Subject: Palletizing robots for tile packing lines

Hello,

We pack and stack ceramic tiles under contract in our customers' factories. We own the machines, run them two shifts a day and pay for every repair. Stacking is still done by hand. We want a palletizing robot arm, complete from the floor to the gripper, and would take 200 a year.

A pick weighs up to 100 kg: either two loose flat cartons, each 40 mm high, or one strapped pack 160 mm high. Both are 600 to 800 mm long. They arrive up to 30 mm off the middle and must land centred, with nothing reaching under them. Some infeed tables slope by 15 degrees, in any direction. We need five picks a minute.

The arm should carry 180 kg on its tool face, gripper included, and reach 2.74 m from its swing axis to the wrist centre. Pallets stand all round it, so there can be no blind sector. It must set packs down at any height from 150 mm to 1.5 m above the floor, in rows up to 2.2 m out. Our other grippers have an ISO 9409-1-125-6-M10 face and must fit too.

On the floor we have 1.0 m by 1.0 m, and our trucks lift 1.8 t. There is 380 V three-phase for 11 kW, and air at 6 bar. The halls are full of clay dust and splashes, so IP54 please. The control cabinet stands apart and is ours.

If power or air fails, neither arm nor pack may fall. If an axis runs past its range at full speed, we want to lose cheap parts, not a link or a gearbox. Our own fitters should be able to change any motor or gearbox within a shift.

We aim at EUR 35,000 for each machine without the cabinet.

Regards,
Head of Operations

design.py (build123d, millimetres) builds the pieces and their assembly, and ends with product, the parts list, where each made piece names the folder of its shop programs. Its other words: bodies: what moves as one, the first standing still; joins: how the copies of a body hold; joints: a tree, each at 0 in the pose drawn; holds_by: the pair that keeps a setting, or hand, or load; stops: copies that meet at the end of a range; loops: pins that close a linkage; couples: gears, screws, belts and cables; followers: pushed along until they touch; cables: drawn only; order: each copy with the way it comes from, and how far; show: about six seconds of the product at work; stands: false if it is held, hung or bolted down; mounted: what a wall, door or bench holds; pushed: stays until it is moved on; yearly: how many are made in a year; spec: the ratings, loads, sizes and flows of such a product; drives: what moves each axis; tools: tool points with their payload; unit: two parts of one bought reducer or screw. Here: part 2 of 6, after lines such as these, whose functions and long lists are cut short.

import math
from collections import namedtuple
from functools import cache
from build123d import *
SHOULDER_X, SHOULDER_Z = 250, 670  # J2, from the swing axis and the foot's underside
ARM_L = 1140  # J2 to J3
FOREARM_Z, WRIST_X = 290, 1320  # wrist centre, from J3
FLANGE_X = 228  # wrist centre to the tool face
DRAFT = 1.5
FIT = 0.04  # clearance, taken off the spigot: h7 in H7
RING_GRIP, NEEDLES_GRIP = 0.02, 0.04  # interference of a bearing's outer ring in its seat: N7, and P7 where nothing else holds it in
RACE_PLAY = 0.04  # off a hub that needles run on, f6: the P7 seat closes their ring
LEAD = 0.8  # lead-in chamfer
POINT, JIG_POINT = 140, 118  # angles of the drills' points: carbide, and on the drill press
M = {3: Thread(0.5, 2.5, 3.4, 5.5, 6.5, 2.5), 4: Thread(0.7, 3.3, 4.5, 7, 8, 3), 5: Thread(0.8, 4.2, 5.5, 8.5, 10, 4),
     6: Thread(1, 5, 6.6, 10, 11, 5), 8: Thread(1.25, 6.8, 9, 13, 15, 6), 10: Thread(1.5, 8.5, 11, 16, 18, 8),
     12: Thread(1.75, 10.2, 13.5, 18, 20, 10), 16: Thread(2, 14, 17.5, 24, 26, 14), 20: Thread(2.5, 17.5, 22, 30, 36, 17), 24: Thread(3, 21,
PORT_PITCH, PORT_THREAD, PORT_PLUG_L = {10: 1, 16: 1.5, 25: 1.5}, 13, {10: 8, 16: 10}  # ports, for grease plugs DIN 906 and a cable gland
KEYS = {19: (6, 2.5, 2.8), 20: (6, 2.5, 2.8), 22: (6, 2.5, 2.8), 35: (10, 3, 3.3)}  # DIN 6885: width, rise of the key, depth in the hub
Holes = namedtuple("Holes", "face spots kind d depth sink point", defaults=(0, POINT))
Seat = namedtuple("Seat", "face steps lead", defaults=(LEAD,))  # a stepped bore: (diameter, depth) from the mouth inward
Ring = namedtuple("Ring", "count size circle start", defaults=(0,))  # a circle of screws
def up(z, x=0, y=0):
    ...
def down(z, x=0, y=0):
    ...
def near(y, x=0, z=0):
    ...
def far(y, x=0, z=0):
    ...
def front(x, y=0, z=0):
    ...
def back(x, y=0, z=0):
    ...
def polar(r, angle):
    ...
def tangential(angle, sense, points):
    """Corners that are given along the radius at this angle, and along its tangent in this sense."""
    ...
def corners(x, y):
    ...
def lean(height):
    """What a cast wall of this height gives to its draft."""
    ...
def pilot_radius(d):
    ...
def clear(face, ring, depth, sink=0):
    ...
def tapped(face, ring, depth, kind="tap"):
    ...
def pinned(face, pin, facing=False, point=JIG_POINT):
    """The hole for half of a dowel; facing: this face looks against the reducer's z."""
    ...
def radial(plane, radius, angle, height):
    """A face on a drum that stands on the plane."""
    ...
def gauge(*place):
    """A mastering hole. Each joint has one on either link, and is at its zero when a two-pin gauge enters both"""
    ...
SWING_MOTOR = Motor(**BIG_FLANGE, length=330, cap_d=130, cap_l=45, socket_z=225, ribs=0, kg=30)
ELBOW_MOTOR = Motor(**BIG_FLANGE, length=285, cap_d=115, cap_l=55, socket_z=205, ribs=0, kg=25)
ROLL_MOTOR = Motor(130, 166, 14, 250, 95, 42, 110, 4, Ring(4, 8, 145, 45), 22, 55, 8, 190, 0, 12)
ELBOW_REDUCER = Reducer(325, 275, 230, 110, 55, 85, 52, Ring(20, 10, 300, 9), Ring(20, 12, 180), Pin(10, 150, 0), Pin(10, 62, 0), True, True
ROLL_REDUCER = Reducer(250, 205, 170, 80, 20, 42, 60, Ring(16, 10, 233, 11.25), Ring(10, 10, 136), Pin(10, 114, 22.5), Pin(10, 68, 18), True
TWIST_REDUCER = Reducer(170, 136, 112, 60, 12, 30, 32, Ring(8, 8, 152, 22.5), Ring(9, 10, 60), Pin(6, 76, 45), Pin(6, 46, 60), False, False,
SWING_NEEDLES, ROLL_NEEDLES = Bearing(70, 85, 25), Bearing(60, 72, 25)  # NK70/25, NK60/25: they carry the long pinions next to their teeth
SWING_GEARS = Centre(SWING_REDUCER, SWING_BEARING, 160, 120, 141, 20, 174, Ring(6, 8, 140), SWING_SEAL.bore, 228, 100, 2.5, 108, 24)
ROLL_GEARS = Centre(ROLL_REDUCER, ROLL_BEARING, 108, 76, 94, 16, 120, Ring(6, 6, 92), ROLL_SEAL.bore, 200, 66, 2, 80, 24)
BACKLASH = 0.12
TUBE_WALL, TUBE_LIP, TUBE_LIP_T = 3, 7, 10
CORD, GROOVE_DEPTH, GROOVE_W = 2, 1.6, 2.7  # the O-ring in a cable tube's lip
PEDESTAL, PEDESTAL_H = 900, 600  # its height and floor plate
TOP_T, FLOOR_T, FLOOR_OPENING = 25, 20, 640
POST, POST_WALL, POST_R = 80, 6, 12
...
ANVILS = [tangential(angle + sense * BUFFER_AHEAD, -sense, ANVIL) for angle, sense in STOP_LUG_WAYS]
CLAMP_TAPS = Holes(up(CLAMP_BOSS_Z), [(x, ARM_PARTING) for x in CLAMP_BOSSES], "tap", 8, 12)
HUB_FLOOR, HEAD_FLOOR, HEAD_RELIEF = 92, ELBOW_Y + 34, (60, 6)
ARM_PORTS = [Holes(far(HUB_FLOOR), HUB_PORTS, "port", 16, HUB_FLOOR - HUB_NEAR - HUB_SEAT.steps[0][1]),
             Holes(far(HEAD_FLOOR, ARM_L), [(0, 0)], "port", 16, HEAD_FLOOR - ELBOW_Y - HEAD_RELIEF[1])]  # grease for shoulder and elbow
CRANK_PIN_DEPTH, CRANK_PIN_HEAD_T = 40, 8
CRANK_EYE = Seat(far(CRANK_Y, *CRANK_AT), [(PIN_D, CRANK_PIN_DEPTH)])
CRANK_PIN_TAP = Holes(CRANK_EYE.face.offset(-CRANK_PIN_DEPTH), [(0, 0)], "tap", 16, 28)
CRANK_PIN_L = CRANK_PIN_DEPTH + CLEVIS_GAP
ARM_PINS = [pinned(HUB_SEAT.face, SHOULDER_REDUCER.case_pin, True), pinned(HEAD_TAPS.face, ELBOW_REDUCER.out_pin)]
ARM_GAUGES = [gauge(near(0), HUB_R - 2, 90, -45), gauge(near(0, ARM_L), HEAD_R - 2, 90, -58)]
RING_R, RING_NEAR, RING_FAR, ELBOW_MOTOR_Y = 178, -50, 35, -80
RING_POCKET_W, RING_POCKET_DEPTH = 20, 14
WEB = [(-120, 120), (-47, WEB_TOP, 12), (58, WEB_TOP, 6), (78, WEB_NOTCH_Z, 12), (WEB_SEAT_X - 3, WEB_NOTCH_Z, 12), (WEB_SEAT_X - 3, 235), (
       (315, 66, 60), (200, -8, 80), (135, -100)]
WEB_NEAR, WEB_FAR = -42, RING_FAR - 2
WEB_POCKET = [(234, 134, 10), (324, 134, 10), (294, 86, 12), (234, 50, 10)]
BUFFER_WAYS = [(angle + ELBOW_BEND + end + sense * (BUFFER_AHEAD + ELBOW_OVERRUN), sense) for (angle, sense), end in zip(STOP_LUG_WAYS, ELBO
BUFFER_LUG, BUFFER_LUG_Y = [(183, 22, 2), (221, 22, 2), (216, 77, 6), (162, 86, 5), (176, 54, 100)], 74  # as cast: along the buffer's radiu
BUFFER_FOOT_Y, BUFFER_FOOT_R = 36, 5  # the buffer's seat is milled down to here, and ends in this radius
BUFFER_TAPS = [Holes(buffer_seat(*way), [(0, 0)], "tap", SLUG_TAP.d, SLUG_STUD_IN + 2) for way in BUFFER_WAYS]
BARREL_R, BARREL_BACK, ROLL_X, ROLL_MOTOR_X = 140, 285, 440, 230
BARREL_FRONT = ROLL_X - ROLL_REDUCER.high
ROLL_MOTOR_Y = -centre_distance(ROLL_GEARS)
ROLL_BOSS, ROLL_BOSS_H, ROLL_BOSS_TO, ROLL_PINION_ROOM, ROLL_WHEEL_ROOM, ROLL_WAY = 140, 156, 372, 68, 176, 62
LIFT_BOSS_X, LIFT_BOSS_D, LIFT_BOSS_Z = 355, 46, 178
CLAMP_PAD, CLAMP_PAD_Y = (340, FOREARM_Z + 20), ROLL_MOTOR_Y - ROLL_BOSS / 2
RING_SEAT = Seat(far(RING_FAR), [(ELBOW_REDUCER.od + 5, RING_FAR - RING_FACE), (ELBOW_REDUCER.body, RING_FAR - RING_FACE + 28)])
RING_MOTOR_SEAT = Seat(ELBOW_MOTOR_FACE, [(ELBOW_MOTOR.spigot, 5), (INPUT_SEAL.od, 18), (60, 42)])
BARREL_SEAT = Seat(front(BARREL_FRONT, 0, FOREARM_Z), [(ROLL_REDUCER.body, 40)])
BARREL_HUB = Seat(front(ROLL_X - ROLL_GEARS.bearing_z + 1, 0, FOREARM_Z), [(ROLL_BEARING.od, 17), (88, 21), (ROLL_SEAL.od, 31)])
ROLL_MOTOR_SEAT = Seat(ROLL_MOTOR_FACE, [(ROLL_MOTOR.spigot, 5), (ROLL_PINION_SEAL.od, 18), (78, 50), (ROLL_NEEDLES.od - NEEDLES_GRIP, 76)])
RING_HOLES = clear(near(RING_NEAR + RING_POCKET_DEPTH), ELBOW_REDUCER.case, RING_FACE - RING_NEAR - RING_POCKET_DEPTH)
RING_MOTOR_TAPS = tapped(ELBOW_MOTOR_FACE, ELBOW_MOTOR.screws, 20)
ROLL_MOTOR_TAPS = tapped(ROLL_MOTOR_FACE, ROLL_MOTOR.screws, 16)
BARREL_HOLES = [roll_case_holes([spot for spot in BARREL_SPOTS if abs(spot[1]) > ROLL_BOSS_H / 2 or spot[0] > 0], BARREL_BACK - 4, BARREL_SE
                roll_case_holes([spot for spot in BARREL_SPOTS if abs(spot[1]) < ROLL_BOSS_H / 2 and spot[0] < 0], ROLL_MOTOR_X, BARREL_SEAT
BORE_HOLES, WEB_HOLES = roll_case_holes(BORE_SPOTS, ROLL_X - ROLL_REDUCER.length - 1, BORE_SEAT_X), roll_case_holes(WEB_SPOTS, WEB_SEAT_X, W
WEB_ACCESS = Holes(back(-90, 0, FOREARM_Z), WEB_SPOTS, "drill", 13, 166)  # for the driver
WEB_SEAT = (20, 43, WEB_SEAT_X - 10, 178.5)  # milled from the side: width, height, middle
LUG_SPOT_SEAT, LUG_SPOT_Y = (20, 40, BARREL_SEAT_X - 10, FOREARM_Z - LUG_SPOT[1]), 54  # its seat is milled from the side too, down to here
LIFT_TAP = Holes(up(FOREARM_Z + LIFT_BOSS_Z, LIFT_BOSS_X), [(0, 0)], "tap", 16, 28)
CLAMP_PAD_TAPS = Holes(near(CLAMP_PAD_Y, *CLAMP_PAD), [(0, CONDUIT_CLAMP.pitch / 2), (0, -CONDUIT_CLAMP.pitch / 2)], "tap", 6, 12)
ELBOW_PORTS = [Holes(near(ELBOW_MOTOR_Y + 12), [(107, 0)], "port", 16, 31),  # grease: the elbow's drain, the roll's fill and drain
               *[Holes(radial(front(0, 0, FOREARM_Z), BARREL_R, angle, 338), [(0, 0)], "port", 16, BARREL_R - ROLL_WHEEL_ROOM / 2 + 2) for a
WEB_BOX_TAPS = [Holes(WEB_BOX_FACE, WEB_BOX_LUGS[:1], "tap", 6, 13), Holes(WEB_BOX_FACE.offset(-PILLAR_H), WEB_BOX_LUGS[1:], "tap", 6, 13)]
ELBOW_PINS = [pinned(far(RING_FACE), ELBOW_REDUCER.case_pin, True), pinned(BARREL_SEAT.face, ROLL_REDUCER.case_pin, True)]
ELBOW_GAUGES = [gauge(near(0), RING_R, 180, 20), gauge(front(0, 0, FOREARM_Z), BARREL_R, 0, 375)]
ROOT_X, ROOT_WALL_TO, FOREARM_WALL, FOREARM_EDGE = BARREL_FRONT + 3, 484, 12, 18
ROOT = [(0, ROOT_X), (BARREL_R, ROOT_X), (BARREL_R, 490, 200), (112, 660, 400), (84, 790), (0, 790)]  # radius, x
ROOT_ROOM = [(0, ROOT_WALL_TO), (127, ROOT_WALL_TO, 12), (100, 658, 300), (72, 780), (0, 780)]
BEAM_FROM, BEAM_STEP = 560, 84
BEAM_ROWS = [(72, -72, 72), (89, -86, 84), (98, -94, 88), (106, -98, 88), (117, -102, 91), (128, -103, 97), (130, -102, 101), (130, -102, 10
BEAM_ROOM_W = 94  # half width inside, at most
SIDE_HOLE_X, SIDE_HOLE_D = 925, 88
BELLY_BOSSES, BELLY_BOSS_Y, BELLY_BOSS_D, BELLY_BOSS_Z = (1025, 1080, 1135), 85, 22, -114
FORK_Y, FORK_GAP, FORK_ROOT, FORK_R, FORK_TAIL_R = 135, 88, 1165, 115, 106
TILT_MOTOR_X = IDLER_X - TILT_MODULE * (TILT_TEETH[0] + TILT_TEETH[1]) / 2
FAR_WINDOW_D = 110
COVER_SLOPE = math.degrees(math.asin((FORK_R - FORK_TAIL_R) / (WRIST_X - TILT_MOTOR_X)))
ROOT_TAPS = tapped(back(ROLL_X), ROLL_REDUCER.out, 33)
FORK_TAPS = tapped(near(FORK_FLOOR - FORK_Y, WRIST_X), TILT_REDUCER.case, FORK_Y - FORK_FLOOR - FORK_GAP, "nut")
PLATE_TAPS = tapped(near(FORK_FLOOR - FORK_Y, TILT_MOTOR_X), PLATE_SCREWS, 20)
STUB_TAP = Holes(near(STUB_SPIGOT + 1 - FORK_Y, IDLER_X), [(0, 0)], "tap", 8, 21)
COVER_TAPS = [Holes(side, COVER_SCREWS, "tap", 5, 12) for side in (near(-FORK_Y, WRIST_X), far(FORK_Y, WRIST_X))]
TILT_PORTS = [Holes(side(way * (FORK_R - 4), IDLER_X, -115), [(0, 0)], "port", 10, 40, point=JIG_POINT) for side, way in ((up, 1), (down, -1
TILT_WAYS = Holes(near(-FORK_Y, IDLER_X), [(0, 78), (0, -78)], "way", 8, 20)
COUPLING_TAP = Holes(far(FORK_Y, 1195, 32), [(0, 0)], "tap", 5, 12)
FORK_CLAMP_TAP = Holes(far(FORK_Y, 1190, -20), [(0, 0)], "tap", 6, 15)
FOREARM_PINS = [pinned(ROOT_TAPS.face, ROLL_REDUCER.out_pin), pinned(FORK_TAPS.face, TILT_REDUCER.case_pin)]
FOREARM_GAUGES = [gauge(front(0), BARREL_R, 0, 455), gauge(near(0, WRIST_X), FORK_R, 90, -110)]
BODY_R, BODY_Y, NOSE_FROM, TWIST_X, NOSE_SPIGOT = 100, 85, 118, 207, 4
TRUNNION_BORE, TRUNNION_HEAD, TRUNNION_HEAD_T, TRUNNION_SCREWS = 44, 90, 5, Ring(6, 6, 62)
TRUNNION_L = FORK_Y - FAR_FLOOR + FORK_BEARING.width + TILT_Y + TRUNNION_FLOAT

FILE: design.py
TRUNNION_HOLES = clear(up(TRUNNION_L + TRUNNION_HEAD_T), TRUNNION_SCREWS, TRUNNION_L + TRUNNION_HEAD_T)
TOOL_D, TOOL_REGISTER, TOOL_REGISTER_DEPTH, TOOL_SCREWS, TOOL_LIP = 160, 80, 6, Ring(6, 10, 125, 30), 3  # ISO 9409-1-125-6-M10
TOOL_T, TOOL_DOWEL = FLANGE_X - TWIST_X, [(TOOL_SCREWS.circle / 2, 0)]
TOOL_HOLES = [clear(up(TOOL_T - TOOL_REGISTER_DEPTH), TWIST_REDUCER.out, TOOL_T - TOOL_REGISTER_DEPTH, 10),
              tapped(up(TOOL_T), TOOL_SCREWS, TOOL_T + TOOL_LIP, "nut"), Holes(up(TOOL_T), TOOL_DOWEL, "dowel", 10, 12)]
TOOL_PIN, TOOL_GAUGE = pinned(down(0), TWIST_REDUCER.out_pin), gauge(up(0), TOOL_D / 2, 180, TOOL_T / 2)

# ---------------------------------------------------------------- gripper: z = 0 at the tool face
NECK_FLANGE_T, NECK_D, NECK_WALL = 15, 89, 5
FRAME_X, FRAME_T = 187, 10  # inner face and thickness of an end frame
FRAME_TOP, FRAME_BOTTOM, BEAM_TOP = -210, -310, -230
UPRIGHT_Y, UPRIGHT_W, ARCH_W, ARCH_H = 280, 60, 180, 45
HINGE_Y, HINGE_Z, SHAFT_D = 345, -20, 25
RAIL_H = 40  # a rail under the hinges' line closes the frame on the tie's side, and holds the hinges against the tie's pull and push
TUBE_W, TUBE_H, TUBE_T, TUBE_R, SIDE_TUBE_Y, MID_TUBE_Y = 50, 70, 4, 8, 252, 120
DECK_X, DECK_Y, DECK_T = 130, 290, 10
NECK_L = -BEAM_TOP - DECK_T - NECK_FLANGE_T
# It takes cartons from 600 to 800 long, to 100 kg: two flat ones of 40, or one strapped pack of 160, on whose top the press pads bear.
# The pack's underside lies 570 under the tool face, and the blades end 4 or more above it. The shoes press with 2050 N a side, level with the lowest carton;
# at a friction of 0.6 they hold either carton up to 2 g, where the arm gives 1.4 g at most.
FINGER_X, JAW_OPEN, JAW_STROKE = 160, 17, 125
LEVER_W, LEVER_T, LEVER_L, LEVER_HEAD, JAW_ROD_AT = 50, 40, 355, 24, 160
JAW_ROD_D, JAW_EYE_R = 25, 22  # with one jaw blocked the rod carries a cylinder's pull across to the tie
JAW_SWING = JAW_OPEN - math.degrees(math.asin(polar(1, JAW_OPEN)[1] - JAW_STROKE / 2 / JAW_ROD_AT))
BLADE_W, BLADE_TIP_W, BLADE_FROM, BLADE_TO, BLADE_T, BLADE_SCREWS = 130, 110, 295, 545, 10, [(x, z) for x in (-14, 14) for z in (15, 45)]
PAD_W, PAD_L, PAD_T, PAD_UP = 100, 56, 6, 8  # its middle lies above the pivot, where the pack's weight moves the pressure
# A shoe swivels on a square lug of the blade, and lies flat on the carton; z = 0 is its pivot
SHOE_AT, SHOE_LUG, SHOE_LOW, SHOE_BACK, SHOE_FACE, SHOE_EAR, SHOE_HEEL, SHOE_GAP = BLADE_TO - 20, 20, -8, 12, 22, 9, 19, 20.4
SHOE_EARS = [(SHOE_GAP / 2 - SHOE_SCREW.length, -SHOE_GAP / 2), (SHOE_GAP / 2, SHOE_GAP / 2 + SHOE_SCREW.thread_l)]
SHOE_REST = math.degrees(math.asin(SHOE_LUG / 2 / math.hypot(SHOE_HEEL, SHOE_LOW)) + math.atan(SHOE_LOW / SHOE_HEEL))  # its heel meets the blade
SHOE_TILT = math.degrees(math.asin(SHOE_BACK / math.hypot(SHOE_LUG / 2, SHOE_LUG / 2))) - 45  # its back meets the lug
SHOE_HOLES = [Holes(back(SHOE_EARS[0][0]), [(0, 0)], "ream", SHOE_SCREW.d, SHOE_SCREW.length - SHOE_GAP), Holes(front(SHOE_EARS[1][1]), [(0, 0)], "nut", SHOE_SCREW.size, SHOE_SCREW.thread_l)]
SHOE_LUG_HOLE = Holes(front(SHOE_LUG / 2), [(0, 0)], "ream", SHOE_SCREW.d, SHOE_LUG)
Bush = namedtuple("Bush", "bore od length flange flange_t")  # the length under the flange
LEVER_BUSH, TIE_BUSH, BUSH_GRIP = Bush(SHAFT_D, 28, 20, 35, 1.5), Bush(PIVOT_SCREW.d, 24, 12, 32, 2.5), 0.05
BUSH_OVERSIZE = 0.05  # of its bore as sold: pressed in, it closes to size
BUSH_SEATS = [Seat(face, [(LEVER_BUSH.od, LEVER_W)], LEVER_BUSH.flange_t) for face in (front(LEVER_W / 2), back(-LEVER_W / 2))]  # for wrapped bushes ISO 3547, chamfered to clear the flange's bend
# The tie runs from under the near hinge to a horn over the far one, so that the jaws close together and centre the pack
TIE_DROP, HORN_L, TIE_L, TIE_W, TIE_T = 60, 56, 700, 40, 25
TIE_PLAY = 0.5  # end play, on top of the screw's own: bar, bushes and shoulder scatter by 0.43 at worst
TIE_SUNK = PIVOT_SCREW.length - TIE_T - 2 * TIE_BUSH.flange_t - TIE_PLAY  # the screws' shoulders stand in bored seats, and take the 19 kN of a blocked jaw at 370 MPa
TIE_HOLES = Holes(near(-TIE_T / 2), [(0, 0), (TIE_L, 0)], "ream", TIE_BUSH.od, TIE_T)
TIE_SEAT, HORN_SEAT = (Seat(face, [(PIVOT_SCREW.d, TIE_SUNK)]) for face in (back(-LEVER_W / 2, 0, -TIE_DROP), front(LEVER_W / 2, 0, HORN_L)))
TIE_TAP, HORN_TAP = (Holes(seat.face.offset(-TIE_SUNK), [(0, 0)], "nut", PIVOT_SCREW.size, LEVER_W - TIE_SUNK) for seat in (TIE_SEAT, HORN_SEAT))
CYLINDER, CYLINDER_FROM, CYLINDER_TO, PISTON_ROD, PISTON_L, CYLINDER_EYE_W, EYE_PLAY = 75, 45, 535, 20, 350, 28, 0.5
CYLINDER_X = FINGER_X - LEVER_W / 2 - EYE_PLAY - CYLINDER_EYE_W / 2  # a cylinder lies between the jaw rods beside each pair of levers
SWITCHES, SWITCH = (110, 110 + JAW_STROKE), (30, 8, 8)  # on each cylinder: closed on nothing, and open
PRESS_PAD_X, PRESS_PAD_L, WELD_NUT_H = 150, 104, 6.5
VALVE, VALVE_Y, VALVE_SCREWS = (36, 70, 110), -105, [(0, -43), (0, 43)]
PRESSURE_SWITCH, PRESSURE_SWITCH_D, PRESSURE_SWITCH_L = near(-VALVE[0] / 2, 16, 92), 22, 36  # in the valve's closing line
DECK_CLAMP_TAP = Holes(up(DECK_T, -59, -64), [(0, 0)], "nut", 6, DECK_T)
TERMINAL_BOX, TERMINAL_Y, TERMINAL_Z, STRAP_W, STRAP_T = (130, 72, 60), 150, -17, 40, 3
TERMINAL_TAPS = Holes(up(FRAME_T), [(-UPRIGHT_Y, TERMINAL_Z + z) for z in (-24, -4)], "nut", 6, FRAME_T)
FRAME_BORES = Holes(up(FRAME_T), [(HINGE_Y, HINGE_Z), (-HINGE_Y, HINGE_Z)], "clear", 10, FRAME_T)
SHAFT_BORES, HINGE_WASHER_D, HINGE_WASHER_T = FRAME_BORES._replace(kind="ream", d=SHAFT_D), 30, 2.5  # the hinge shafts lie in the tie frame, and end flush under washers
FRAME_HOLES = Holes(up(FRAME_T), [(side * y, FRAME_BOTTOM + 16) for side in (-1, 1) for y in (175, 335)], "drill", 11, FRAME_T)
NECK_FLANGE_HOLES = [clear(up(NECK_FLANGE_T), TOOL_SCREWS, NECK_FLANGE_T), Holes(up(NECK_FLANGE_T), TOOL_DOWEL, "ream", 10, NECK_FLANGE_T)]
VALVE_TAPS = Holes(up(DECK_T, 0, VALVE_Y), [(y, x) for x, y in VALVE_SCREWS], "nut", 5, DECK_T)
SIDE_TUBE_HOLES = Holes(down(-TUBE_H / 2), [(PRESS_PAD_X, 0), (-PRESS_PAD_X, 0)], "clear", 8, TUBE_T)
ROD_PIN_D, ROD_PIN_REAMER = 8, 7.97  # an undersize dowel reamer, so that the pin stays tight in the lever
LEVER_HOLES = [Holes(near(-LEVER_T / 2), [(0, -JAW_ROD_AT)], "ream", ROD_PIN_REAMER, LEVER_T),
               Holes(front(LEVER_W / 2), [(0, -JAW_ROD_AT)], "ream", JAW_ROD_D, LEVER_W), Holes(near(-LEVER_T / 2), [(x, -BLADE_FROM - z) for x, z in BLADE_SCREWS], "tap", 8, 19)]
SHAFT_L, JAW_ROD_L = 2 * FRAME_X + FRAME_T, 2 * FINGER_X + LEVER_W
SHAFT_TAPS = [Holes(end, [(0, 0)], "tap", 10, 25) for end in (up(SHAFT_L), down(0))]
JAW_ROD_HOLES = Holes(front(JAW_ROD_D / 2), [(0, LEVER_W / 2), (0, JAW_ROD_L - LEVER_W / 2)], "ream", ROD_PIN_D, JAW_ROD_D)


# ================================================================ features
def outline(points, plane=Plane.XY):
    """A sketch through corners; a corner's third number is its radius."""
    area = sum(a[0] * b[1] - b[0] * a[1] for a, b in zip(points, [*points[1:], points[0]]))
    with BuildSketch(plane) as sketch:
        Polygon(*[p[:2] for p in (points if area > 0 else points[::-1])], align=None)
        for x, y, r in (p for p in points if len(p) > 2):
            fillet(sketch.vertices().sort_by_distance((x, y, 0))[0], r)
    return sketch.sketch


def spin(points, plane=Plane.XY, mode=Mode.ADD):
    """Revolves (radius, height) corners about the plane's normal."""
    revolve(outline(points, Plane(plane.origin, plane.x_dir, -plane.y_dir)), Axis(plane.origin, plane.z_dir), mode=mode)


def rod(d, start, end, plane=Plane.XY, mode=Mode.ADD):
    spin([(0, start), (d / 2, start), (d / 2, end), (0, end)], plane, mode)


def pad(points, plane, amount, taper=0, mode=Mode.ADD):
    extrude(outline(points, plane), amount, taper=taper, mode=mode)


def oblong(w, h, r=0, x=0, y=0):
    return [(x + a, y + b, r) if r else (x + a, y + b) for a, b in corners(w / 2, h / 2)]


def drilled_depth(holes):
    """How deep the full diameter of a blind hole's drill goes."""
    return holes.depth + (3 * M[holes.d].pitch if holes.kind == "tap" else 2)


def hole_section(holes):
    r, depth = holes.d / 2, holes.depth
    if holes.kind in ("tap", "dowel"):
        core, end = M[holes.d].drill / 2 if holes.kind == "tap" else r - FIT, drilled_depth(holes)
        return [(0, 0), (r, 0), (r, -depth), (core, -depth), (core, -end), (0, -end - core / math.tan(math.radians(holes.point / 2)))]
    if holes.kind == "port":
        core = r - PORT_PITCH[holes.d] / 2
        return [(0, 0), (r, 0), (r, -PORT_THREAD), (core, -PORT_THREAD), (core, -depth), (0, -depth - (holes.point == JIG_POINT) * core / math.tan(math.radians(JIG_POINT / 2)))]
    if holes.kind == "way":
        return [(0, 0), (r, 0), (r, -depth), (0, -depth - r / math.tan(math.radians(JIG_POINT / 2)))]
    if holes.kind == "clear":
        r, wide = M[holes.d].clear / 2, M[holes.d].sink / 2
        if holes.sink:
            return [(0, 3), (wide, 3), (wide, -holes.sink), (r, -holes.sink), (r, -depth), (0, -depth)]
    return [(0, 0), (r, 0), (r, -depth), (0, -depth)]


def spots(holes):
    """Where the screws' heads bear."""
    return [holes.face.location * Pos(x, y, -holes.sink) for x, y in holes.spots]


@cache
def turned(points):
    with BuildPart() as body:
        spin(list(points))
    return body.part


def drill(*patterns):
    add([holes.face.location * Pos(x, y) * turned(tuple(hole_section(holes))) for holes in patterns for x, y in holes.spots], mode=Mode.SUBTRACT)


def seat_section(seat):
    points, top = [(0, 0)], 0
    for d, depth in seat.steps:
        points += [(d / 2 + seat.lead, -top), (d / 2, -top - seat.lead), (d / 2, -depth)]
        top = depth
    return points + [(0, -top)]


def bore(*seats):
    for seat in seats:
        spin(seat_section(seat), seat.face, Mode.SUBTRACT)


def keyway(shaft, start, end):
    width, _, depth = KEYS[shaft]
    pad([(0, -width / 2), (shaft / 2 + depth, -width / 2), (shaft / 2 + depth, width / 2), (0, width / 2)], up(start), end - start, mode=Mode.SUBTRACT)


def key(shaft, start, end):
    width, rise, _ = KEYS[shaft]
    pad([(0, FIT - width / 2), (shaft / 2 + rise, FIT - width / 2), (shaft / 2 + rise, width / 2 - FIT), (0, width / 2 - FIT)], up(start), end - start)


def toothed(module, teeth, width):
    """A disc with 20 degree involute teeth; a tooth stands on +x."""
    pitch, pressure = module * teeth / 2, math.radians(20)
    base, root, tip = pitch * math.cos(pressure), pitch - 1.25 * module, pitch + module

    def half_tooth(r):
        angle = math.acos(min(base / r, 1))
        return math.degrees((math.pi * module / 2 - BACKLASH) / (2 * pitch) + math.tan(pressure) - pressure - math.tan(angle) + angle)

    flank = [(r, half_tooth(r)) for r in (root + (tip - root) * share for share in (0.14, 0.35, 0.57, 0.8, 1))]
    step, edges = 360 / teeth, []
    floor = (step / 2 - flank[0][1]) * 0.55
    for k in range(teeth):
        rising, falling = [polar(r, k * step - a) for r, a in flank], [polar(r, k * step + a) for r, a in flank[::-1]]
        gap = [falling[-1], polar(root, (k + 0.5) * step - floor), polar(root, (k + 0.5) * step + floor), polar(flank[0][0], (k + 1) * step - flank[0][1])]
        edges += [Edge.make_spline(rising), Edge.make_three_point_arc(rising[-1], polar(tip, k * step), falling[0]), Edge.make_spline(falling),
                  *[Edge.make_line(a, b) for a, b in zip(gap, gap[1:])]]
    extrude(Face(Wire(edges)), width, dir=(0, 0, 1))


def beam_section(plane, low, high, parting, left, right, edge):
    """A rounded section from low to high along the pull, widest at the parting."""
    below, above = lean(parting - low), lean(high - parting)
    return outline([(low, left + below, edge), (parting, left), (high, left + above, edge), (high, right - above, edge), (parting, right), (low, right - below, edge)], plane)


def stadium(inset, plane):
    """The outline of the fork's side, about the wrist centre."""
    tail, nose, back_x = FORK_TAIL_R - inset, FORK_R - inset, TILT_MOTOR_X - WRIST_X
    a, b = Vector(*polar(nose, 90 + COVER_SLOPE)), Vector(back_x, 0) + Vector(*polar(tail, 90 + COVER_SLOPE))
    with BuildSketch(plane) as sketch:
        with BuildLine():
            ThreePointArc((a.X, -a.Y), (nose, 0), a)
            Line(a, b)
            ThreePointArc(b, (back_x - tail, 0), (b.X, -b.Y))
            Line((b.X, -b.Y), (a.X, -a.Y))
        make_face()
    return sketch.sketch


def arc_slot(radius, start, sweep, width, plane):
    with BuildSketch(plane) as sketch:
        SlotArc(Edge.make_circle(radius, start_angle=start, end_angle=start + sweep), width)
    return sketch.sketch


# ================================================================ pedestal
def make_top_plate():
    with BuildPart() as plate:
        pad(oblong(PEDESTAL, PEDESTAL, 3), up(0), TOP_T)
        drill(*TOP_PLATE_HOLES)
    return plate.part


def make_floor_plate():
    with BuildPart() as plate:
        pad(oblong(PEDESTAL, PEDESTAL, 3), up(0), FLOOR_T)
        pad(oblong(FLOOR_OPENING, FLOOR_OPENING, 40), up(0), FLOOR_T, mode=Mode.SUBTRACT)
        drill(ANCHORS)
    return plate.part


def box_tube(w, h, wall, r, plane, length, holes=()):
    with BuildPart() as tube:
        pad(oblong(w, h, r), plane, length)
        pad(oblong(w - 2 * wall, h - 2 * wall, r - wall), plane, length, mode=Mode.SUBTRACT)
        if holes:
            drill(*holes)
    return tube.part


def make_corner_post():
    return box_tube(POST, POST, POST_WALL, POST_R, up(0), POST_L, CORNER_POST_HOLES)


def make_middle_post():
    return box_tube(POST, POST, POST_WALL, POST_R, up(0), POST_L, MID_POST_HOLES)


def make_panel():
    with BuildPart() as panel:
        pad(oblong(PEDESTAL - 2 * PANEL_T - 4, POST_L - 2, 2), up(0), PANEL_T)
        drill(PANEL_HOLES)
    return panel.part


# ================================================================ base
def box_outline(box, inset=0, r=10):
    x0, x1, y0, y1, _ = box
    return oblong(x1 - x0 - 2 * inset, y1 - y0 - 2 * inset, r, (x0 + x1) / 2, (y0 + y1) / 2)

@cache
def base_skin():
    with BuildPart() as skin:
        pad(oblong(FOOT_X, FOOT_Y, FOOT_R), up(0), FOOT_T, DRAFT)
        fillet(skin.faces().sort_by(Axis.Z)[-1].edges(), 4)
        for box in (LOW_BOX, TALL_BOX):
            with BuildPart() as block:
                pad(box_outline(box, -lean(box[4]), 14), up(0), box[4], DRAFT)
                fillet(block.faces().sort_by(Axis.Z)[-1].edges(), 6)
        pad(box_outline(SIDE_PAD, -lean(SIDE_PAD[4]), 3), up(0), SIDE_PAD[4], DRAFT)
        rod(2 * BELL[-2][0], BELL[-1][1], TALL_BOX[4] + 1, mode=Mode.SUBTRACT)
        rod(2 * NECK_R + 12, NECK_TOP, TALL_BOX[4] + 1, mode=Mode.SUBTRACT)
        spin(BELL)
        half = NECK_BOSS / 2
        pad([(-45, -half - 2), (half, -half, half - 1), (half, half, half - 1), (-45, half + 2)], BASE_GAUGE.face, -16)
        with BuildPart():
            pad(oblong(PAWL_BOSS_W + 2 * lean(NECK_TOP - PAWL_BOSS_FROM), 90, 0, 0, PAWL_BOSS_Y - 38), up(PAWL_BOSS_FROM), NECK_TOP - PAWL_BOSS_FROM, DRAFT)
            rod(2 * BELL[-3][0] + 4, 0, NECK_TOP, mode=Mode.SUBTRACT)
        for size in ((2 * FOOT_X, FOOT_RELIEF_W), (FOOT_RELIEF_W, 2 * FOOT_Y)):
            pad(oblong(*size), up(0), FOOT_RELIEF, mode=Mode.SUBTRACT)
    return skin.part


@cache
def base_room():
    with BuildPart() as room:
        pad(box_outline(TALL_BOX, BOX_WALL), up(BOX_FLOOR), TALL_BOX[4] - BOX_WALL - BOX_FLOOR - 1)
        rod(2 * NECK_R + 36, DECK_UNDER - 30, TALL_BOX[4], mode=Mode.SUBTRACT)
        pad(box_outline(LOW_BOX, BOX_WALL + 4), up(BOX_FLOOR), LOW_BOX[4] - BOX_WALL - BOX_FLOOR - 1)
        pad(oblong(150, 60, 0, SIDE_LID_X + 40, LOW_BOX[3]), up(BOX_FLOOR), LOW_BOX[4] - BOX_WALL - BOX_FLOOR - 3)
        spin(BELL_ROOM)
        rod(SWING_GEARS.tube_d - 2 * TUBE_WALL, DECK_UNDER - 1, NECK_TOP)
        pad(oblong(*REAR_WINDOW, 12), REAR_FACE.offset(-30), 45)
        pad(oblong(*SIDE_WINDOW, 12), SIDE_FACE.offset(-30), 45)
    return room.part


def pawl_fan(inset=0):
    """The pocket in which the pawl tips; the pawl stands toward -y."""
    top, flank = PAWL_Z - NECK_TOP - 12, (PAWL_R - inset) / math.cos(math.radians(PAWL_TILT))
    slope = math.tan(math.radians(PAWL_TILT))
    start = min((PAWL_R - inset) * math.sin(math.radians(PAWL_TILT)), (flank - 1) / slope)
    return [(side * (flank - y * slope), y) for side, y in ((1, start), (1, top), (-1, top), (-1, start))]


def make_stop_pawl():
    half = [(PAWL_R, 0), (PAWL_R, -PAWL_FLAT, 40), (PAWL_TIP_R, -PAWL_L)]
    with BuildPart() as pawl:
        pad(half + [(-x, *rest) for x, *rest in half[::-1]], up(0), PAWL_T)
        rod(2 * PAWL_R, 0, PAWL_T)
        rod(2 * PAWL_TIP_R, 0, PAWL_T, up(0, 0, -PAWL_L))
        drill(PAWL_HOLE)
    return pawl.part


BASE_HOLES = [FOOT_HOLES, FOOT_DOWEL_HOLES, JACK_HOLES, DECK_HOLES, REAR_TAPS, SIDE_TAPS, BASE_PIN, BASE_GAUGE, PAWL_TAP, DRAIN_PORT, DRAIN_WAY, BOTTOM_TAPS, BASE_CLAMP_TAPS, *BASE_BOND_TAPS]


def make_base():
    with BuildPart() as base:
        add(base_skin())
        add(base_room(), mode=Mode.SUBTRACT)
        pad(oblong(*REAR_LAND), REAR_FACE, 10, mode=Mode.SUBTRACT)
        pad(oblong(*SIDE_LAND, 10, 0, -SIDE_LAND_UP), SIDE_FACE, 10, mode=Mode.SUBTRACT)
        pad(oblong(*PAWL_LAND), far(PAWL_BOSS_Y, 0, PAWL_LAND_Z), 10, mode=Mode.SUBTRACT)
        pad(pawl_fan(), PAWL_FACE, PAWL_BOSS_Y - PAWL_Y, mode=Mode.SUBTRACT)
        rod(PAWL_RELIEF, 0, PAWL_BOSS_Y - PAWL_Y, PAWL_FACE, Mode.SUBTRACT)
        rod(BOTTOM_LID_SEAT_D, 0, BOTTOM_LID_Z, mode=Mode.SUBTRACT)
        for tap in BASE_BOND_TAPS:
            rod(BOND_LAND, 0, 3, tap.face, Mode.SUBTRACT)
        bore(BASE_SEAT, PAWL_SEAT)
        drill(*BASE_HOLES)
    return base.part


REAR_LID_HOLES = [Holes(up(LID_T), REAR_LID_SCREWS, "clear", 5, LID_T), Holes(up(LID_T), BOARD_SCREWS, "nut", 3, LID_T)]
EARTH_HOLE = Holes(up(LID_T), [(-23, 48)], "clear", 5, LID_T)  # on bare metal
POWER_TAPS = Holes(up(LID_T, *INLET_SPOTS["power"]), POWER_SCREWS, "nut", 4, LID_T)
SIDE_LID_HOLES = [Holes(up(LID_T), SIDE_LID_SCREWS, "clear", 5, LID_T), EARTH_HOLE, POWER_TAPS, *[Holes(up(LID_T), [INLET_SPOTS[name]], "drill", d + 0.5, LID_T) for name, d in INLETS.items()]]


def make_battery_lid():
    with BuildPart() as lid:
        pad(oblong(*REAR_LID, 6), up(0), LID_T)
        drill(*REAR_LID_HOLES)
    return lid.part


BOTTOM_LID_HOLES = clear(up(LID_T), BOTTOM_LID_SCREWS, LID_T)


def make_bottom_lid():
    with BuildPart() as lid:
        rod(BOTTOM_LID_D, 0, LID_T)
        drill(BOTTOM_LID_HOLES)
    return lid.part


def make_connector_plate():
    with BuildPart() as lid:
        pad(oblong(*SIDE_LID, 6), up(0), LID_T)
        pad(oblong(*POWER_CUTOUT, 2), POWER_TAPS.face, -LID_T, mode=Mode.SUBTRACT)
        drill(*SIDE_LID_HOLES)
    return lid.part


def make_battery_board():
    with BuildPart() as board:
        pad(oblong(*BOARD), up(0), BOARD_T)
        drill(Holes(up(BOARD_T), BOARD_SCREWS, "drill", 3.2, BOARD_T), Holes(up(BOARD_T), [(x + dx, y + dy) for x, y in CELL_HOLDERS for dx, dy in HOLDER_PEGS], "drill", 2.65, BOARD_T))
    return board.part


# ================================================================ gearing of the swing and roll axes
GROOVE_FROM, GROOVE_TO = (TUBE_LIP_T - GROOVE_W) / 2, (TUBE_LIP_T + GROOVE_W) / 2


def tube_section(gears):
    r, inner = gears.tube_d / 2, gears.tube_d / 2 - TUBE_WALL
    lip, groove = pilot_radius(gears.tube_d + 2 * TUBE_LIP), r + TUBE_LIP - GROOVE_DEPTH
    return [(inner + LEAD, 0), (lip, 0), (lip, GROOVE_FROM), (groove, GROOVE_FROM), (groove, GROOVE_TO), (lip, GROOVE_TO), (lip, TUBE_LIP_T), (r, TUBE_LIP_T),
            (r, gears.tube_l - 3), (r - LEAD, gears.tube_l), (inner + LEAD, gears.tube_l), (inner, gears.tube_l - LEAD), (inner, LEAD)]


def hub_bore(d, width):
    return [(0, 0), (d / 2 + LEAD, 0), (d / 2, LEAD), (d / 2, width), (0, width)]


def make_swing_tube():
    with BuildPart() as tube:
        spin(tube_section(SWING_GEARS))
    return tube.part


def make_roll_tube():
    with BuildPart() as tube:
        spin(tube_section(ROLL_GEARS))
    return tube.part


def wheel_holes(gears):
    return clear(up(gears.wheel_w), gears.screws, gears.wheel_w)


def centre_wheel(gears):
    with BuildPart() as wheel:
        toothed(gears.module, gears.teeth, gears.wheel_w)
        spin(hub_bore(gears.seat_d, gears.wheel_w), mode=Mode.SUBTRACT)
        drill(wheel_holes(gears))
    return wheel.part


def make_swing_wheel():
    return centre_wheel(SWING_GEARS)


def make_roll_wheel():
    return centre_wheel(ROLL_GEARS)


# A long pinion, from its toothed end (z = 0) to the mouth of the hub that sits on the motor's shaft
Pinion = namedtuple("Pinion", "gears motor length hub_d hub_l neck_d")
MOTOR_GAP, KEY_END = 8, 16  # motor's face to the hub; key to the shaft's end, which is the broach's chip room
SWING_PINION = Pinion(SWING_GEARS, SWING_MOTOR, SWING_MOTOR_Z - MOTOR_GAP - DECK_Z - SWING_GEARS.wheel_z + 2, SWING_NEEDLES.bore - RACE_PLAY, 147, 50)
ROLL_PINION = Pinion(ROLL_GEARS, ROLL_MOTOR, ROLL_X - ROLL_GEARS.wheel_z + 2 - ROLL_MOTOR_X - MOTOR_GAP, ROLL_NEEDLES.bore - RACE_PLAY, 71, 40)


def pinion_floor(pinion):
    return pinion.length + MOTOR_GAP - pinion.motor.shaft_l


def long_pinion(pinion):
    gears, motor, top = pinion.gears, pinion.motor, pinion.length
    width, hub, floor, r, way = gears.wheel_w + 4, pinion.hub_d / 2, pinion_floor(pinion), motor.shaft / 2, M[motor.end_screw].clear / 2
    relief, relief_to = r + KEYS[motor.shaft][2] + 1, floor + KEY_END - 2
    with BuildPart() as part:
        toothed(gears.module, gears.pinion, width)
        spin([(0, width), (pinion.neck_d / 2, width), (pinion.neck_d / 2, top - pinion.hub_l), (hub - 1, top - pinion.hub_l), (hub, top - pinion.hub_l + 3),
              (hub, top - LEAD), (hub - LEAD, top), (0, top)])
        spin([(0, 0), (way, 0), (way, floor), (relief, floor), (relief, relief_to), (r, relief_to),
              (r, top - LEAD), (r + LEAD, top), (0, top)], mode=Mode.SUBTRACT)
        keyway(motor.shaft, relief_to - 1, top)
    return part.part


def make_swing_pinion():
    return long_pinion(SWING_PINION)


def make_roll_pinion():
    return long_pinion(ROLL_PINION)


# ================================================================ turret and balancer
@cache
def turret_casting():
    with BuildPart() as turret:
        spin(TABLE)
        pad(oblong(COLUMN + 6, COLUMN + 6, 26), up(TABLE_Z - 5, *SWING_MOTOR_AT), SWING_MOTOR_Z - TABLE_Z - 10, DRAFT)
        head = SWING_MOTOR.frame + 2
        loft([outline(oblong(w, w, r), SWING_MOTOR_FACE.offset(-depth)) for w, r, depth in ((COLUMN - 4, 22, COLUMN_HEAD + 16), (head, 16, COLUMN_HEAD), (head, 16, 0))], ruled=True)
        pad(CHEEK, near(CHEEK_TO), CHEEK_TO - CHEEK_FROM)
        pad(CHEEK_RIB, near(CHEEK_TO - 2), CHEEK_TO - 2 - CHEEK_RIB_Y)
        pad(CHEEK_POCKET, near(CHEEK_FROM), -12, 5, Mode.SUBTRACT)
        drum = far(CHEEK_Y, SHOULDER_X, SHOULDER_Z)
        with BuildPart():
            pad(CHEEK, near(BUTTRESS_Y), BUTTRESS_Y - CHEEK_TO)
            for profile, (start, end) in ((CHEEK_FOOT, CHEEK_FOOT_X), (CHEEK_TOE, CHEEK_TOE_X)):
                pad(profile, front(start), end - start)
            spin(BUTTRESS_COVE, far(CHEEK_TO, SHOULDER_X, SHOULDER_Z), Mode.SUBTRACT)
        spin([(0, RIB_RUN_OUT[0][1]), *RIB_RUN_OUT, (DRUM[5][0], 100), (0, 100)], drum, Mode.SUBTRACT)
        spin(DRUM, drum)
        spin(GEAR_ROOM, mode=Mode.SUBTRACT)
        spin(RIM_ROOM, mode=Mode.SUBTRACT)
        for room in BUTTRESS_ROOMS:
            pad(room, near(BUTTRESS_ROOM_Y[1]), BUTTRESS_ROOM_Y[1] - BUTTRESS_ROOM_Y[0], mode=Mode.SUBTRACT)
        length, width, under = NEEDLES_BOSS
        pad(oblong(length, width, 0, -5), Plane((*SWING_MOTOR_AT, under), (*SWING_MOTOR_AT, 0), (0, 0, 1)), TABLE_Z - under - 15, -3)
        pad(oblong(*STOP_BOSS[:2], 20), up(STOP_BOSS[2], STOP_X, STOP_Y), TABLE_Z - STOP_BOSS[2] - 15, -3)
        floor, mouth = DECK_Z + SWING_GEARS.wheel_z - 6, NEEDLES_Z + SWING_NEEDLES.width
        spin([(0, floor), (NEEDLES_CORE / 2, floor), (NEEDLES_CORE / 2, mouth - 4), (COLUMN_BORE / 2, mouth + 10), (COLUMN_BORE / 2, SWING_MOTOR_Z), (0, SWING_MOTOR_Z)], up(0, *SWING_MOTOR_AT), Mode.SUBTRACT)
        pad(oblong(TABLE_Z - TABLE[3][1] - 15, STOP_RIB_T, 0, (TABLE_Z - TABLE[3][1] - 15) / 2), radial(up(0), NECK_R - 4, STOP_RIB_ANGLE, TABLE[3][1]), 60)
        width, out, top = SIDE_RIB
        pad([(TABLE_R - 10, RIM_Z), (TABLE_R + out + 2, RIM_Z), (TABLE_R + out, top - 8), (TABLE_R - 10, top + 4)], Plane.XZ.rotated((0, 0, SIDE_RIB_ANGLE)).offset(-width / 2), width)
        width, out, height = RIM_LUG
        pad(oblong(2 * out + 10, width, 6, RIM_R - 5), up(RIM_Z).rotated((0, 0, RIM_LUG_ANGLE)), height, DRAFT)
        start, sweep, low, high, depth = SKIRT_RECESS
        revolve(outline([(NECK_R + 1 - depth, low + 2), (NECK_R + 3, low), (NECK_R + 3, high), (NECK_R + 1 - depth, high - 2)], Plane.XZ.rotated((0, 0, start))), Axis.Z, sweep, mode=Mode.SUBTRACT)
    return turret.part


TURRET_HOLES = [TURRET_TAPS, COLUMN_TAPS, CHEEK_TAPS, CHEEK_HOLES, BRACKET_TAPS, BRACKET_PINS, TABLE_PORTS, TURRET_BOX_TAPS, HARNESS_CLAMP_TAPS, STOP_TAPS, TABLE_TAPS, RIM_TAP, *TURRET_PINS, *TURRET_GAUGES]


def make_turret():
    with BuildPart() as turret:
        add(turret_casting())
        pad(oblong(200, 100), back(GATE_X, 0, RIM_Z), 10, mode=Mode.SUBTRACT)
        pad(oblong(*STOP_POCKET), STOP_TAPS.face, STOP_SUNK + 1, mode=Mode.SUBTRACT)
        for diameter, depth in DRUM_ROOM:
            rod(diameter, CHEEK_Y - BUTTRESS_Y, -depth, CHEEK_FACE, Mode.SUBTRACT)
        bore(TURRET_SEAT, TURRET_HUB, COLUMN_SEAT, CHEEK_SEAT, CHEEK_MOTOR_SEAT)
        rod(SWING_NEEDLES.od - NEEDLES_GRIP, NEEDLES_Z, TABLE_Z, up(0, *SWING_MOTOR_AT), Mode.SUBTRACT)
        drill(*TURRET_HOLES)
    return turret.part


def make_stop_block():
    with BuildPart() as block:
        pad(STOP_PROFILE, near(STOP_Y + STOP_W / 2), STOP_W)
        for x, y in STOP_SCREWS:
            rod(M[STOP_HOLES.d].sink, 0, STOP_HORN[1] - STOP_TOP, up(STOP_TOP, STOP_X + x, STOP_Y + y), Mode.SUBTRACT)
        drill(STOP_HOLES, *STOP_STUD_TAPS)
    return block.part


def soft_slug(d, length):
    r = d / 2
    with BuildPart() as slug:
        spin([(0, 0), (r - LEAD, 0), (r, LEAD), (r, length - LEAD), (r - LEAD, length), (0, length)])
        drill(SLUG_TAP)
    return slug.part


def make_crush_slug():
    return soft_slug(SLUG_D, SLUG_L)


@cache
def bracket_casting(stock=0):
    x0, z0, wall = BRACKET_X - stock, TABLE_Z - stock, BRACKET_WALL
    side = [(x0, z0), (BRACKET_END, z0), (BRACKET_END, BRACKET_TOP, 10), (x0, BRACKET_TOP)]
    parting = near(BRACKET_PARTING)
    with BuildPart() as bracket:
        pad(side, parting, BRACKET_PARTING - BRACKET_NEAR, DRAFT)
        pad(side, parting, -12, DRAFT)
        for pocket in BRACKET_POCKETS:
            pad(pocket, near(BRACKET_NEAR), -26, 3, Mode.SUBTRACT)
        pad([(x0, z0), (BRACKET_X + wall + 6, z0), (BRACKET_X + wall + 6, BRACKET_TOP), (x0, BRACKET_TOP)], parting, BRACKET_PARTING - BRACKET_FAR, 1)
        pad([(x0, z0), (BRACKET_END, z0), (BRACKET_END, TABLE_Z + wall), (x0, TABLE_Z + wall)], parting, -125, DRAFT)
        pad([(x0, BRACKET_TOP - wall), (BRACKET_END - 12, BRACKET_TOP - wall), (BRACKET_END - 12, BRACKET_TOP), (x0, BRACKET_TOP)], parting, -35, DRAFT)
    return bracket.part


def make_balancer_bracket():
    with BuildPart() as bracket:
        add(bracket_casting(BRACKET_STOCK))
        pad(oblong(600, 600), BRACKET_BACK, 20, mode=Mode.SUBTRACT)
        pad(oblong(900, 900), down(TABLE_Z), 20, mode=Mode.SUBTRACT)
        pad(oblong(*BRACKET_WINDOW, 10, 0, -BRACKET_WINDOW_UP), BRACKET_BACK, -BRACKET_WALL - 8, mode=Mode.SUBTRACT)
        drill(BRACKET_HOLES, BRACKET_DOWEL_HOLES, CLEVIS_TAPS, BRACKET_TOP_TAP)
    return bracket.part


CLEVIS_LUG = [(-CLEVIS_H / 2 + 6, CLEVIS_T - 4), (CLEVIS_H / 2 - 6, CLEVIS_T - 4), (0, CLEVIS_REACH + 44, 36)]
CLEVIS_WINDOW = (CLEVIS_GAP, 96)


def clevis_casting(stock=0):
    with BuildPart() as clevis:
        pad(oblong(CLEVIS_W + 2 * lean(stock), CLEVIS_H + 2 * lean(stock), 6), up(-stock), CLEVIS_T + stock, DRAFT)
        pad(CLEVIS_LUG, front(-PIN_GRIP / 2), PIN_GRIP)
    return clevis.part


def make_clevis():
    with BuildPart() as clevis:
        add(clevis_casting())
        pad(oblong(CLEVIS_GAP, CLEVIS_H), up(CLEVIS_T), 2 * CLEVIS_REACH, mode=Mode.SUBTRACT)
        pad(oblong(*CLEVIS_WINDOW, 10), up(0), CLEVIS_T, mode=Mode.SUBTRACT)
        bore(CLEVIS_EYE)
        drill(CLEVIS_HOLES, CLEVIS_SIDE_TAPS, CLEVIS_SET_TAP)
    return clevis.part


def make_balancer_pin():
    r, waist = PIN_D / 2 - FIT / 2, PIN_GRIP / 2 + SET_SCREW_X - PIN_WAIST_W / 2
    with BuildPart() as pin:
        spin([(0, -PIN_HEAD_T), (PIN_HEAD / 2 - LEAD, -PIN_HEAD_T), (PIN_HEAD / 2, LEAD - PIN_HEAD_T), (PIN_HEAD / 2, 0), (r, 0), (r, waist), (PIN_WAIST_D / 2, waist),
              (PIN_WAIST_D / 2, waist + PIN_WAIST_W), (r, waist + PIN_WAIST_W), (r, PIN_GRIP - 1), (r - 1, PIN_GRIP), (0, PIN_GRIP)])
    return pin.part


def make_crank_pin():
    r, head, way, top = PIN_D / 2 - FIT / 2, PIN_HEAD / 2, M[16].clear / 2, CRANK_PIN_L + CRANK_PIN_HEAD_T
    with BuildPart() as pin:
        spin([(way, 0), (r - LEAD, 0), (r, LEAD), (r, CRANK_PIN_L), (head, CRANK_PIN_L), (head, top - LEAD), (head - LEAD, top), (way, top)])
    return pin.part


# ================================================================ lower arm
def arm_beam(wall):
    step = ARM_L / (len(ARM_ROWS) - 1)
    loft([beam_section(front(k * step), y0 + wall, y1 - wall, ARM_PARTING, z0 + wall, z1 - wall, ARM_EDGE - wall) for k, (y0, y1, z0, z1) in enumerate(ARM_ROWS)])


def barrel(radius, y0, y1, x, edge, z=0):
    """A drum about y that is widest at the lower arm's parting."""
    spin([(0, y0), (radius - lean(ARM_PARTING - y0), y0, edge), (radius, ARM_PARTING), (radius - lean(y1 - ARM_PARTING), y1, edge), (0, y1)], far(0, x, z))

@cache
def arm_skin():
    with BuildPart() as skin:
        arm_beam(0)
        barrel(HUB_R, HUB_NEAR, HUB_FAR, 0, 4)
        barrel(HEAD_R, HEAD_NEAR, HEAD_FAR, ARM_L, 4)
        barrel(CRANK_BOSS / 2, CRANK_BOSS_FROM, CRANK_Y, CRANK_AT[0], 2, CRANK_AT[1])
        for angle, sense in HUB_LUGS:
            x, z = polar(1, angle)
            pad([(r, sense * ahead, *rest) for r, ahead, *rest in HUB_LUG], Plane((0, ARM_PARTING, 0), (x, 0, z), (0, -1, 0)), ARM_PARTING - HUB_LUG_Y, 1)
        spin([(0, -20), (HARNESS_PAD / 2 + 2, -20), (HARNESS_PAD / 2, 0), (0, 0)], HARNESS_FACE)
        for x, z in STOP_LUGS:
            lug = Plane(near(ARM_PARTING, ARM_L + x, z).origin, (x, 0, z), (0, -1, 0))
            pad(oblong(STOP_LUG + 30, STOP_LUG + 8, 12, -15), lug, ARM_PARTING - HEAD_NEAR, DRAFT)
        lug = Plane((ARM_L + TOP_LUG[0], ARM_PARTING, TOP_LUG[1]), (TOP_LUG[0], 0, TOP_LUG[1]), (0, -1, 0))
        pad(oblong(80, 56, 10), lug, ARM_PARTING - TOP_LUG_Y, DRAFT)
        length, width = (size + 2 * ARM_OVAL_RIM for size in ARM_OVAL)
        pad(oblong(length, width, width / 2 - 1), ARM_OVAL_FACE, -45)
        for x in CLAMP_BOSSES:
            rod(CLAMP_BOSS_D, CLAMP_BOSS_Z - 28, CLAMP_BOSS_Z, up(0, x, ARM_PARTING))
    return skin.part


@cache
def arm_room():
    with BuildPart() as room:
        arm_beam(ARM_WALL)
        rod(2 * HUB_R - 8, 0, HUB_FAR, far(0), Mode.SUBTRACT)
        rod(2 * HEAD_R - 12, 0, HEAD_FAR + 10, far(0, ARM_L), Mode.SUBTRACT)
        pad([(120, -105, 10), (260, -105, 10), (260, 100, 10), (120, 100, 10)], near(HUB_FAR - 36), 66)
        pad([(ARM_L - 230, -80, 10), (ARM_L - 100, -80, 10), (ARM_L - 100, 100, 10), (ARM_L - 230, 100, 10)], near(HEAD_FAR - 26), 72)
        spin([(0, HUB_FLOOR), (HUB_R - 20, HUB_FLOOR, 10), (HUB_R - 18, HUB_FAR - 24, 10), (HUB_OPENING / 2, HUB_FAR - 24), (HUB_OPENING / 2, HUB_FAR + 1), (0, HUB_FAR + 1)], far(0))
        spin([(0, CRANK_BOSS_FROM + 8), (CRANK_BOSS / 2 - 4, CRANK_BOSS_FROM + 8, 12), (CRANK_BOSS / 2 + 8, HUB_FAR), (0, HUB_FAR)], far(0, *CRANK_AT), Mode.SUBTRACT)
        spin([(0, -22), (HARNESS_PAD / 2 - 4, -22), (HARNESS_PAD / 2 + 6, 0), (0, 0)], HARNESS_FACE, Mode.SUBTRACT)
        spin([(0, HEAD_FLOOR), (HEAD_R - 17, HEAD_FLOOR, 10), (HEAD_R - 16, HEAD_FAR - 20, 10), (ARM_OPENING / 2, HEAD_FAR - 20), (ARM_OPENING / 2, HEAD_FAR + 1), (0, HEAD_FAR + 1)], far(0, ARM_L))
        for x, z in CORE_HOLES:
            rod(CORE_HOLE_D, 0, ARM_PARTING + 10, far(0, x, z))
        pad(oblong(*ARM_OVAL, ARM_OVAL[1] / 2 - 1), ARM_OVAL_FACE.offset(1), -70)
        extrude(arc_slot(*ARM_SLOT, near(20)), -40)
        rod(HARNESS_PORT, -40, 10, HARNESS_FACE)
    return room.part


ARM_HOLES = [HUB_TAPS, HUB_LID_TAPS, CRANK_PIN_TAP, HEAD_TAPS, ARM_LID_TAPS, STOP_LUG_TAPS, CLAMP_TAPS, HARNESS_TAPS, *ARM_PORTS, *ARM_PINS, *ARM_GAUGES]


def make_lower_arm():
    with BuildPart() as arm:
        add(arm_skin())
        add(arm_room(), mode=Mode.SUBTRACT)
        bore(HUB_SEAT, HEAD_SEAT, CRANK_EYE)
        rod(HUB_LID_SEAT_D, 0, 20, HUB_LID_TAPS.face, Mode.SUBTRACT)
        rod(LID_SEAT_D, 0, 20, ARM_LID_TAPS.face, Mode.SUBTRACT)
        spin([(0, 0), (HEAD_RELIEF[0] / 2, 0), (HEAD_RELIEF[0] / 2 - 3, -HEAD_RELIEF[1]), (0, -HEAD_RELIEF[1])], HEAD_TAPS.face, Mode.SUBTRACT)
        for anvil in ANVILS:
            pad(anvil, HEAD_SEAT.face, -ANVIL_DEPTH, mode=Mode.SUBTRACT)
        drill(*ARM_HOLES)
    return arm.part


ARM_LID_HOLES = [clear(up(LID_T), ARM_LID_SCREWS, LID_T), Holes(up(LID_T), [(0, 0)], "drill", GROMMET_HOLE, LID_T)]


def make_arm_lid():
    with BuildPart() as lid:
        rod(ARM_LID_D, 0, LID_T)
        drill(*ARM_LID_HOLES)
    return lid.part


HUB_LID_HOLES = clear(up(LID_T), HUB_LID_SCREWS, LID_T)


def make_hub_lid():
    with BuildPart() as lid:
        rod(HUB_LID_D, 0, LID_T)
        drill(HUB_LID_HOLES)
    return lid.part


# ================================================================ elbow housing
@cache
def elbow_skin():
    with BuildPart() as skin:
        spin([(0, ELBOW_MOTOR_Y + 12), (120, ELBOW_MOTOR_Y + 12, 8), (135, RING_NEAR), (RING_R - lean(-RING_NEAR), RING_NEAR, 7), (RING_R, 0), (RING_R - lean(RING_FAR), RING_FAR), (0, RING_FAR)], far(0))
        pad(oblong(ELBOW_MOTOR.frame + 8, ELBOW_MOTOR.frame + 8, 32), near(RING_NEAR + 2), RING_NEAR + 2 - ELBOW_MOTOR_Y, DRAFT)
        pad(WEB, near(0), -WEB_NEAR, DRAFT)
        pad(WEB, near(0), -WEB_FAR, DRAFT)
        pad(WEB_POCKET, near(WEB_FAR), 52, 3, Mode.SUBTRACT)
        for angle, sense in BUFFER_WAYS:
            pad(tangential(angle, sense, BUFFER_LUG), near(WEB_FAR), WEB_FAR - BUFFER_LUG_Y, DRAFT)
        roll = front(0, 0, FOREARM_Z)
        spin([(0, ROLL_MOTOR_X + 10), (46, ROLL_MOTOR_X + 12, 4), (62, BARREL_BACK - 6), (BARREL_R, BARREL_BACK, 6), (BARREL_R, BARREL_FRONT), (0, BARREL_FRONT)], roll)
        with BuildPart():
            boss = [(0, -ROLL_BOSS_H / 2 - 4), (0, ROLL_BOSS_H / 2 + 4), (CLAMP_PAD_Y, ROLL_BOSS_H / 2, 14), (CLAMP_PAD_Y, -ROLL_BOSS_H / 2, 14)]
            pad(boss, front(ROLL_MOTOR_X, 0, FOREARM_Z), ROLL_BOSS_TO + 10 - ROLL_MOTOR_X)
            split(bisect_by=Plane((ROLL_BOSS_TO, CLAMP_PAD_Y, 0), z_dir=(*polar(1, -DRAFT), 0)), keep=Keep.BOTTOM)
        spin([(0, BARREL_R - 20), (LIFT_BOSS_D / 2 + 6, BARREL_R - 20), (LIFT_BOSS_D / 2, LIFT_BOSS_Z), (0, LIFT_BOSS_Z)], up(FOREARM_Z, LIFT_BOSS_X))
    return skin.part


@cache
def elbow_room():
    with BuildPart() as room:
        rod(ROLL_WHEEL_ROOM, BARREL_HUB.face.origin.X, BARREL_FRONT, front(0, 0, FOREARM_Z))
        rod(ROLL_WAY, ROLL_MOTOR_X, BARREL_FRONT, front(0, 0, FOREARM_Z))
        rod(ROLL_PINION_ROOM, ROLL_MOTOR_X, ROLL_X - ROLL_REDUCER.length - 1, front(0, ROLL_MOTOR_Y, FOREARM_Z))
    return room.part


RING_POCKETS = [(ELBOW_REDUCER.case.circle / 2, ELBOW_REDUCER.case.start + k * 360 / ELBOW_REDUCER.case.count, 360 / ELBOW_REDUCER.case.count)
                for k in range(0, ELBOW_REDUCER.case.count, 2)]  # radius, first angle, sweep: two screws in each
ELBOW_HOLES = [RING_HOLES, RING_MOTOR_TAPS, ROLL_MOTOR_TAPS, WEB_ACCESS, LIFT_TAP, CLAMP_PAD_TAPS, *WEB_BOX_TAPS, *BUFFER_TAPS, *ELBOW_PORTS, *ELBOW_PINS, *ELBOW_GAUGES]


def make_elbow_housing():
    with BuildPart() as housing:
        add(elbow_skin())
        add(elbow_room(), mode=Mode.SUBTRACT)
        bore(RING_SEAT, RING_MOTOR_SEAT, BARREL_SEAT, BARREL_HUB, ROLL_MOTOR_SEAT)
        extrude([arc_slot(*pocket, RING_POCKET_W, near(RING_NEAR)).face() for pocket in RING_POCKETS], RING_POCKET_DEPTH, dir=(0, 1, 0), mode=Mode.SUBTRACT)
        pad(oblong(*WEB_SEAT[:2], WEB_SEAT[0] / 2 - 0.01, *WEB_SEAT[2:]), near(RING_FAR), RING_FAR - WEB_NEAR + 1, mode=Mode.SUBTRACT)
        pad(oblong(*LUG_SPOT_SEAT[:2], LUG_SPOT_SEAT[0] / 2 - 0.01, *LUG_SPOT_SEAT[2:]), near(BARREL_R), BARREL_R - LUG_SPOT_Y, mode=Mode.SUBTRACT)
        room = oblong(2 * (BUFFER_LUG_Y - BUFFER_FOOT_Y), BUFFER_D, BUFFER_FOOT_R, BUFFER_LUG_Y - BUFFER_Y, BUFFER_D / 2)
        for seat in (holes.face for holes in BUFFER_TAPS):
            extrude(outline(room, Plane(seat.origin, seat.x_dir, -seat.y_dir)), BUFFER_D, both=True, mode=Mode.SUBTRACT)
        drill(*BARREL_HOLES, BORE_HOLES, WEB_HOLES, *ELBOW_HOLES)
    return housing.part


def make_stop_buffer():
    return soft_slug(BUFFER_D, BUFFER_L)


# ================================================================ forearm and wrist
def forearm_beam(wall, widest):
    planes = [Plane((BEAM_FROM + k * BEAM_STEP, 0, 0), (0, 0, 1), (1, 0, 0)) for k in range(len(BEAM_ROWS))]
    loft([beam_section(plane, z0 + wall, z1 - wall, 0, -min(w - wall, widest), min(w - wall, widest), FOREARM_EDGE - wall / 2) for plane, (w, z0, z1) in zip(planes, BEAM_ROWS)])


@cache
def forearm_skin():
    with BuildPart() as skin:
        spin(ROOT, front(0))
        forearm_beam(0, FORK_Y)
        extrude(stadium(0, near(0, WRIST_X)), FORK_Y, both=True)
        for x in BELLY_BOSSES:
            spin([(0, 0), (BELLY_BOSS_D / 2, 0, 2), (BELLY_BOSS_D / 2 + 3, 18), (0, 18)], up(BELLY_BOSS_Z, x, BELLY_BOSS_Y))
    return skin.part


@cache
def forearm_room():
    with BuildPart() as room:
        spin(ROOT_ROOM, front(0))
        forearm_beam(FOREARM_WALL, BEAM_ROOM_W)
        rod(ROLL_GEARS.tube_d - 2 * TUBE_WALL, ROOT_X, ROOT_WALL_TO + 1, front(0))
        rod(SIDE_HOLE_D, -FORK_Y - 10, FORK_Y + 10, far(0, SIDE_HOLE_X))
        rod(FAR_WINDOW_D, 0, FORK_Y + 10, far(0, TILT_MOTOR_X))
    return room.part


FORK_SLOT = [(FORK_ROOT, -FORK_GAP, 10), (WRIST_X + 150, -FORK_GAP), (WRIST_X + 150, FORK_GAP), (FORK_ROOT, FORK_GAP, 10)]
FOREARM_HOLES = [ROOT_TAPS, FORK_TAPS, PLATE_TAPS, STUB_TAP, COUPLING_TAP, FORK_CLAMP_TAP, *COVER_TAPS, *TILT_PORTS, TILT_WAYS, *FOREARM_PINS, *FOREARM_GAUGES]
